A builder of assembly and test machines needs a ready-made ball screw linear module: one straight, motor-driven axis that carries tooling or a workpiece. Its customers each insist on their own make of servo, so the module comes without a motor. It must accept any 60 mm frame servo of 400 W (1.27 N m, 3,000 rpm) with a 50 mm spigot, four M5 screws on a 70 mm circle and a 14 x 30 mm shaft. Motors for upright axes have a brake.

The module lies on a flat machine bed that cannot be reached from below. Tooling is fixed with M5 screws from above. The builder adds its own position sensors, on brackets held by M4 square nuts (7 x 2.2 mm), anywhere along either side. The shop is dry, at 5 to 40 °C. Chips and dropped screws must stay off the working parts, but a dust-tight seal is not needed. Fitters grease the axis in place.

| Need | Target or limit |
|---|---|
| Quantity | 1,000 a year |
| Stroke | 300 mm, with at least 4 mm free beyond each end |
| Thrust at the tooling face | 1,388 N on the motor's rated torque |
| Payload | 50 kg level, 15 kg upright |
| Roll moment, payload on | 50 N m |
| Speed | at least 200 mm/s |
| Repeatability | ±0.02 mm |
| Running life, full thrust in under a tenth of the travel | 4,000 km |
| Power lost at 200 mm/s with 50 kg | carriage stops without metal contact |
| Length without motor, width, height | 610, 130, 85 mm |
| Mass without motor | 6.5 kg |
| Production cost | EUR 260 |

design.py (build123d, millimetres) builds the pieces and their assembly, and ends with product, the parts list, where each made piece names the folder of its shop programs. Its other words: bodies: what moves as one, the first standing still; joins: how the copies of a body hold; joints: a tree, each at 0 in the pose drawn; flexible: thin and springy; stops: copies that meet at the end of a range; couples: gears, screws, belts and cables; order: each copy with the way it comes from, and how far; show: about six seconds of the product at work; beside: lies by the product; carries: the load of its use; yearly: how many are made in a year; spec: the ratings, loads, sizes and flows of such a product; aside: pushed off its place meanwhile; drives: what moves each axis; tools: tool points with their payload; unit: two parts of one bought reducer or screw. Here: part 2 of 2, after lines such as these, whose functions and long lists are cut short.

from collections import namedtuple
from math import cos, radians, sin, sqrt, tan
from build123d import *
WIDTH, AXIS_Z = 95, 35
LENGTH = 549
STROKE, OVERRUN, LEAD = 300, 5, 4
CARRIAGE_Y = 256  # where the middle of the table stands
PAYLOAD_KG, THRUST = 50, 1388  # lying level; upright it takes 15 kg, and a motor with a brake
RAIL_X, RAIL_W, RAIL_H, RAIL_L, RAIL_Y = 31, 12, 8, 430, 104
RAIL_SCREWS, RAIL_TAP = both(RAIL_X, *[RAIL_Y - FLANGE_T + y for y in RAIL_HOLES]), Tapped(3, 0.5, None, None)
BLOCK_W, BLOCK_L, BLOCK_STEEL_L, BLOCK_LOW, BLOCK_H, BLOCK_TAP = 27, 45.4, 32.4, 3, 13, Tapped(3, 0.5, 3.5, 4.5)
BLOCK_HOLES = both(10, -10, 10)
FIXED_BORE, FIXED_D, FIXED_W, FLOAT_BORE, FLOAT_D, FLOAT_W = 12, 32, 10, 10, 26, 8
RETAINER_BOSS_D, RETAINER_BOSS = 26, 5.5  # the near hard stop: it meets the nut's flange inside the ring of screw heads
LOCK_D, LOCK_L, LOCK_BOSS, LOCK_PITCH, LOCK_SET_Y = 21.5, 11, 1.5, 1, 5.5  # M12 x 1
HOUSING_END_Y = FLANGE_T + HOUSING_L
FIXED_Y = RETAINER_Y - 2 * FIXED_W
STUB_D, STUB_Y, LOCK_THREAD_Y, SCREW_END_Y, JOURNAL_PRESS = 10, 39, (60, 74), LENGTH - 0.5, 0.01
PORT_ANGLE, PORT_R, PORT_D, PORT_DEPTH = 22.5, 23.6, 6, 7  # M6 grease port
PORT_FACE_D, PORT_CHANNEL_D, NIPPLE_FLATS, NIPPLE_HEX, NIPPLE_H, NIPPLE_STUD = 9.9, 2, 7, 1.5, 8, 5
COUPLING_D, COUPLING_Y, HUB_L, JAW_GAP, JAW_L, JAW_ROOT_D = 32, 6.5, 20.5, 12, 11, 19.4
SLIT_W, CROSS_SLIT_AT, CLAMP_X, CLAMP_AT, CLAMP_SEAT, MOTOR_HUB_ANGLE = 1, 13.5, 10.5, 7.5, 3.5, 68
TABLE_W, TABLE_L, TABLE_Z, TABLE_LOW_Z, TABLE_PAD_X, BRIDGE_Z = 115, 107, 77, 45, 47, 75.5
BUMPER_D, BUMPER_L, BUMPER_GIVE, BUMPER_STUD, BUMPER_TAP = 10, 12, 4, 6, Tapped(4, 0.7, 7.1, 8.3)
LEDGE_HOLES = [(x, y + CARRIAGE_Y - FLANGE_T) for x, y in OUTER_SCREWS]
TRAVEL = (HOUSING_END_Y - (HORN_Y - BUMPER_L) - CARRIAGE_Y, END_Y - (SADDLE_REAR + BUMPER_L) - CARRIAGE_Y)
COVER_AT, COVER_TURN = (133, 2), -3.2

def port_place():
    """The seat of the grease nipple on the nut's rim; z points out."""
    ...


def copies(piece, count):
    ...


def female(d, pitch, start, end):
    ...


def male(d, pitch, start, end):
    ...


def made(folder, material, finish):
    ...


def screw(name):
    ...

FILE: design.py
def hub(way):
    clamp = female(4, 0.7, (-CLAMP_X, way * CLAMP_AT, -SLIT_W / 2), (-CLAMP_X, way * CLAMP_AT, -sqrt((COUPLING_D / 2) ** 2 - CLAMP_X ** 2)))
    return {"bought": COUPLING, "material": "aluminium", "finish": "polished aluminium", "grams": 42, "threads": [clamp]}


ANODISED = "anodised aluminium"
BALL_SCREW = "ball screw SFU1604 C7 with flanged nut, ends machined, 509.5 long"
COUPLING = "jaw coupling D32 L53, clamping hubs 14 and 10, spider 98 Shore A, 12 N m"
ANGULAR = "angular contact ball bearing 7201 AC 2RZ, 12 x 32 x 10, matched back to back"
NUT = ["Ball nut-1", *copies("Nut wiper", 2), *copies("Ball deflector", 4)]
SLIDE = ["Saddle-1", *NUT, "Grease nipple-1", *copies("Nut screw", 6), *copies("Guide block", 4), *copies("Inner block screw", 8),
         *copies("Outer block screw", 8), *copies("Bumper", 4), *copies("Table dowel", 2)]
CARRIAGE = [*SLIDE, "Table-1", *copies("Table screw", 6)]
SPINDLE = ["Ball screw-1", "Collar-1", "Locknut-1", "Thread pad-1", "Set screw-1", "Motor hub-1", "Screw hub-1", "Spider-1", *copies("Clamp screw", 2),
           *copies("Fixed bearing inner ring", 2), "Floating bearing inner ring-1", "Circlip-1"]
UP, FROM_MOTOR, FROM_END = [0, 0, 1], [0, -1, 0], [0, 1, 0]
ALONG_COVER = [-sin(radians(COVER_TURN)), cos(radians(COVER_TURN)), 0]
RUN_BACK = [0, HOUSING_END_Y + RETAINER_BOSS - STUB_Y + 2, 0]


def put(pieces, way, travel):
    return {"put": [pieces] if isinstance(pieces, str) else pieces, "from": way, "travel": travel}


def turns(mm):
    """Degrees of the input for this travel; a right-hand screw that turns about +y draws the nut toward the motor."""
    return -360 * mm / LEAD


# Motor, brake, encoder, limit switches and their cables belong to the machine that takes the axis: the module has no electrics.
product = {
    "name": "Ball screw linear module",
    "yearly": 1000,
    "pieces": {
        "Base": made("base", "aluminium 6063-T6", ANODISED),
        "Drive housing": made("drive_housing", "aluminium 6061-T6", ANODISED),
        "End block": made("end_block", "aluminium 6061-T6", ANODISED),
        "Saddle": made("saddle", "aluminium 6061-T6", ANODISED),
        "Table": made("table", "aluminium 6063-T6", ANODISED),
        "Cover": made("cover", "aluminium 6063-T6", ANODISED),
        "Cover cap": made("cover_cap", "aluminium 5052-H32", ANODISED),
        "Slot strip": {**made("slot_strip", "PVC", "#d9963c plastic"), "flexible": True},
        "Bearing retainer": made("bearing_retainer", "steel C45", "blackened steel"),
        "Collar": made("collar", "steel C45", "blackened steel"),
        "Locknut": made("locknut", "steel C45", "blackened steel"),
        "Thread pad": made("thread_pad", "brass C360", "brass"),
        "Ledge plug": made("ledge_plug", "acetal (POM)", "black plastic"),
        "Ball screw": {"bought": BALL_SCREW, "material": "hardened steel", "finish": "polished steel", "grams": 660,
                       "threads": [male(FIXED_BORE, LOCK_PITCH, (0, 0, LOCK_THREAD_Y[1]), (0, 0, LOCK_THREAD_Y[0]))]},
        "Ball nut": {"bought": BALL_SCREW, "material": "hardened steel", "finish": "blackened steel", "grams": 190,
                     "threads": [female(PORT_D, 1, port_place().position, (port_place() * Pos(0, 0, -PORT_DEPTH)).position)]},
        "Nut wiper": {"bought": BALL_SCREW, "material": "polyurethane", "finish": "black plastic", "grams": 0.6},
        "Ball deflector": {"bought": BALL_SCREW, "material": "acetal (POM)", "finish": "orange plastic", "grams": 0.3},
        "Grease nipple": {"bought": "miniature funnel-type grease nipple M6, angled 90", "material": "steel", "finish": "zinc steel", "grams": 4,
                          "threads": [male(PORT_D, 1, (0, 0, 0), (0, 0, -NIPPLE_STUD))]},
        "Rail": {"bought": "linear guide rail size 12, 12 x 8 x 430, holes to order", "material": "hardened steel", "finish": "blackened steel", "grams": 290},
        "Guide block": {"bought": "linear guide block MGN12H, class H, recirculating balls", "material": "hardened steel", "finish": "blackened steel", "grams": 54,
                        "threads": [female(3, 0.5, (x, y, BLOCK_H), (x, y, BLOCK_H - BLOCK_TAP.thread)) for x, y in BLOCK_HOLES]},
        "Motor hub": hub(1),
        "Screw hub": hub(-1),
        "Spider": {"bought": COUPLING, "material": "polyurethane", "finish": "#d07f28 plastic", "grams": 4},
        "Fixed bearing outer ring": {"bought": ANGULAR, "material": "bearing steel", "finish": "steel", "grams": 26},
        "Fixed bearing inner ring": {"bought": ANGULAR, "material": "bearing steel", "finish": "steel", "grams": 10},
        "Floating bearing outer ring": {"bought": "BEARING 6000"},
        "Floating bearing inner ring": {"bought": "BEARING 6000"},
        "Circlip": {"bought": "circlip DIN 471 10 x 1", "material": "spring steel", "finish": "blackened steel", "grams": 0.4, "flexible": True},
        "Bumper": {"bought": "polyurethane bumper 10 x 12, 95 Shore A, with M4 stud", "material": "polyurethane", "finish": "black rubber", "grams": 2,
                   "threads": [male(BUMPER_TAP.d, BUMPER_TAP.pitch, (0, 0, 0), (0, 0, -BUMPER_STUD))]},
        "Rail screw": screw("ISO4762 M3x10"),
        "Support screw": screw("ISO4762 M5x30"),
        "Retainer screw": screw("ISO10642 M3x12"),
        "Set screw": screw("ISO4026 M4x4"),
        "Clamp screw": screw("ISO4762 M4x12"),
        "Nut screw": screw("ISO4762 M5x18"),
        "Inner block screw": screw("ISO4762 M3x20"),
        "Outer block screw": screw("ISO4762 M3x6"),
        "Table screw": {"bought": "ISO7380 M5x12", "finish": "zinc steel"},
        "Cover screw": {"bought": "ISO7380 M3x8", "finish": "stainless steel"},
        "Base dowel": {"bought": "ISO2338 4x12"},
        "Table dowel": {"bought": "ISO2338 4x8"},
    },
    "bodies": {"frame": ["Base-1"], "spindle": SPINDLE, "carriage": CARRIAGE},
    # All screws go in with medium thread locker, which no join names
    "joins": [
        *[[strip, "Base-1", "snap"] for strip in copies("Slot strip", 2)],  # the legs' grip also keeps a strip from sliding along
        *[[piece, "Ball nut-1", "press"] for piece in NUT[1:]],
        *[[dowel, "Base-1", "press"] for dowel in copies("Base dowel", 4)],
        *[[plug, "Base-1", "press"] for plug in copies("Ledge plug", len(LEDGE_HOLES))],
        *[[dowel, "Saddle-1", "press"] for dowel in copies("Table dowel", 2)],
        ["Floating bearing inner ring-1", "Ball screw-1", "press"],
        ["Circlip-1", "Ball screw-1", "snap"],
        ["Screw hub-1", "Ball screw-1", "clamp"],
    ],
    "joints": [
        {"name": "input", "type": "hinge", "on": "frame", "moves": "spindle", "at": [0, FIXED_Y + FIXED_W, AXIS_Z], "axis": [0, 1, 0],
         "range": [turns(TRAVEL[1]), turns(TRAVEL[0])]},
        {"name": "travel", "type": "slide", "on": "frame", "moves": "carriage", "at": [0, CARRIAGE_Y, AXIS_Z], "axis": [0, 1, 0], "range": list(TRAVEL)},
    ],
    "couples": [{"follows": "travel", "drive": "input", "ratio": 1 / turns(1), "between": ["Ball nut-1", "Ball screw-1"], "unit": True}],
    # Each range ends where a pair of bumpers first touches; one of the pair is named
    "stops": [
        {"joint": "travel", "at": TRAVEL[0], "between": ["Bumper-1", "Drive housing-1"]},
        {"joint": "travel", "at": TRAVEL[1], "between": ["Bumper-3", "End block-1"]},
    ],
    "drives": [],  # a bare axis: the buyer's motor turns the coupling
    "tools": [{"on": "Table-1", "at": [0, CARRIAGE_Y, TABLE_Z], "payload_kg": PAYLOAD_KG}],
    "carries": [{"on": ["Table-1"], "newtons": round(9.81 * PAYLOAD_KG)}],
    "beside": ["Cover-1", "Cover cap-1", *copies("Cover screw", 4)],
    # Each piece is located before its screws go in, and each screw but the nut's is tightened at its own step.
    "order": [
        {"put": ["Base-1"]},
        put(copies("Base dowel", 4), UP, 60),
        *[{"put": [rail], "path": [[-side * RAIL_W / 4, 0, 0], [0, 0, 50]]} for rail, side in zip(copies("Rail", 2), (-1, 1))],
        put(copies("Rail screw", len(RAIL_SCREWS)), UP, 50),
        put("End block-1", UP, 50),
        put(["Support screw-5", "Support screw-6"], UP, 65),
        put(["Guide block-3", "Guide block-4"], FROM_MOTOR, 310),
        put(["Guide block-1", "Guide block-2"], FROM_MOTOR, 260),
        {"group": "ball screw", "steps": [
            {"put": ["Ball screw-1", *NUT]},
            put("Grease nipple-1", [cos(radians(PORT_ANGLE)), 0, sin(radians(PORT_ANGLE))], 15)]},
        {"group": "saddle", "steps": [
            {"put": ["Saddle-1"]},
            put(copies("Table dowel", 2), UP, 15),
            put(["Bumper-1", "Bumper-2"], FROM_MOTOR, 15),
            put(["Bumper-3", "Bumper-4"], FROM_END, 15),
            put("@ball screw", FROM_MOTOR, 360),
            put(copies("Nut screw", 6), FROM_MOTOR, 30),  # run in, but left loose
            put("Collar-1", FROM_MOTOR, 60)]},
        put("@saddle", FROM_MOTOR, LENGTH),
        put(copies("Inner block screw", 8) + copies("Outer block screw", 8), UP, 35),
        put(copies("Ledge plug", len(LEDGE_HOLES)), UP, 20),
        {"group": "drive head", "steps": [
            {"put": ["Drive housing-1"]},
            put(["Fixed bearing outer ring-1", "Fixed bearing inner ring-1"], FROM_END, 30),
            put(["Fixed bearing outer ring-2", "Fixed bearing inner ring-2"], FROM_END, 30),
            put("Bearing retainer-1", FROM_END, 15),
            put(copies("Retainer screw", 6), FROM_END, 20)]},
        # The slide runs back, its screw through the end block, while the head is set on its dowels; then the journal runs into the bearings.
        {**put("@drive head", UP, 60), "aside": {copy: RUN_BACK for copy in [*SLIDE, "Ball screw-1", "Collar-1"]}},
        put(copies("Support screw", 4), UP, 65),
        put("Locknut-1", FROM_MOTOR, 80),
        put("Thread pad-1", UP, 30),
        put("Set screw-1", UP, 30),
        put(["Floating bearing outer ring-1", "Floating bearing inner ring-1"], FROM_END, 20),
        put("Circlip-1", FROM_END, 15),
        # The slide is run up to the housing, where the screw centres the nut; a bit ratchet then tightens the nut's screws from above.
        {"group": "coupling", "steps": [
            {"put": ["Screw hub-1"]},
            put("Spider-1", FROM_MOTOR, 20),
            put("Motor hub-1", FROM_MOTOR, 20),
            put("Clamp screw-1", [-sin(radians(MOTOR_HUB_ANGLE)), 0, cos(radians(MOTOR_HUB_ANGLE))], 25)]},
        put("@coupling", FROM_MOTOR, 65),
        put("Clamp screw-2", UP, 45),
        put("Table-1", UP, 40),
        put(copies("Table screw", 6), UP, 35),
        put("Slot strip-1", [-1, 0, 0], 10),
        put("Slot strip-2", [1, 0, 0], 10),
        put("Cover-1", UP, 30),
        put("Cover cap-1", ALONG_COVER, 10),
        put(["Cover screw-1", "Cover screw-2"], ALONG_COVER, 20),
        put(["Cover screw-3", "Cover screw-4"], [-part for part in ALONG_COVER], 20),
        put(["Cover screw-5", "Cover screw-6"], FROM_END, 20),
    ],
    "show": [
        {"move": {"input": turns(TRAVEL[1] - OVERRUN)}, "seconds": 2},
        {"move": {"input": turns(TRAVEL[0] + OVERRUN)}, "seconds": 2.8},
        {"move": {"input": 0}, "seconds": 1.2},
    ],
    "spec": {
        "grams": 5900,
        "mates": [["Drive housing-1", "PCD 70"], ["Table-1", "M5"]],
        "work": [{"drive": "input", "by": "motor", "out": "travel", "travel": STROKE, "newtons": THRUST, "rated": 1270}],  # a 400 W servo, N mm
        "loads": [{"on": "Table-1", "newtons": THRUST, "way": [0, 1, 0]}],
    },
}
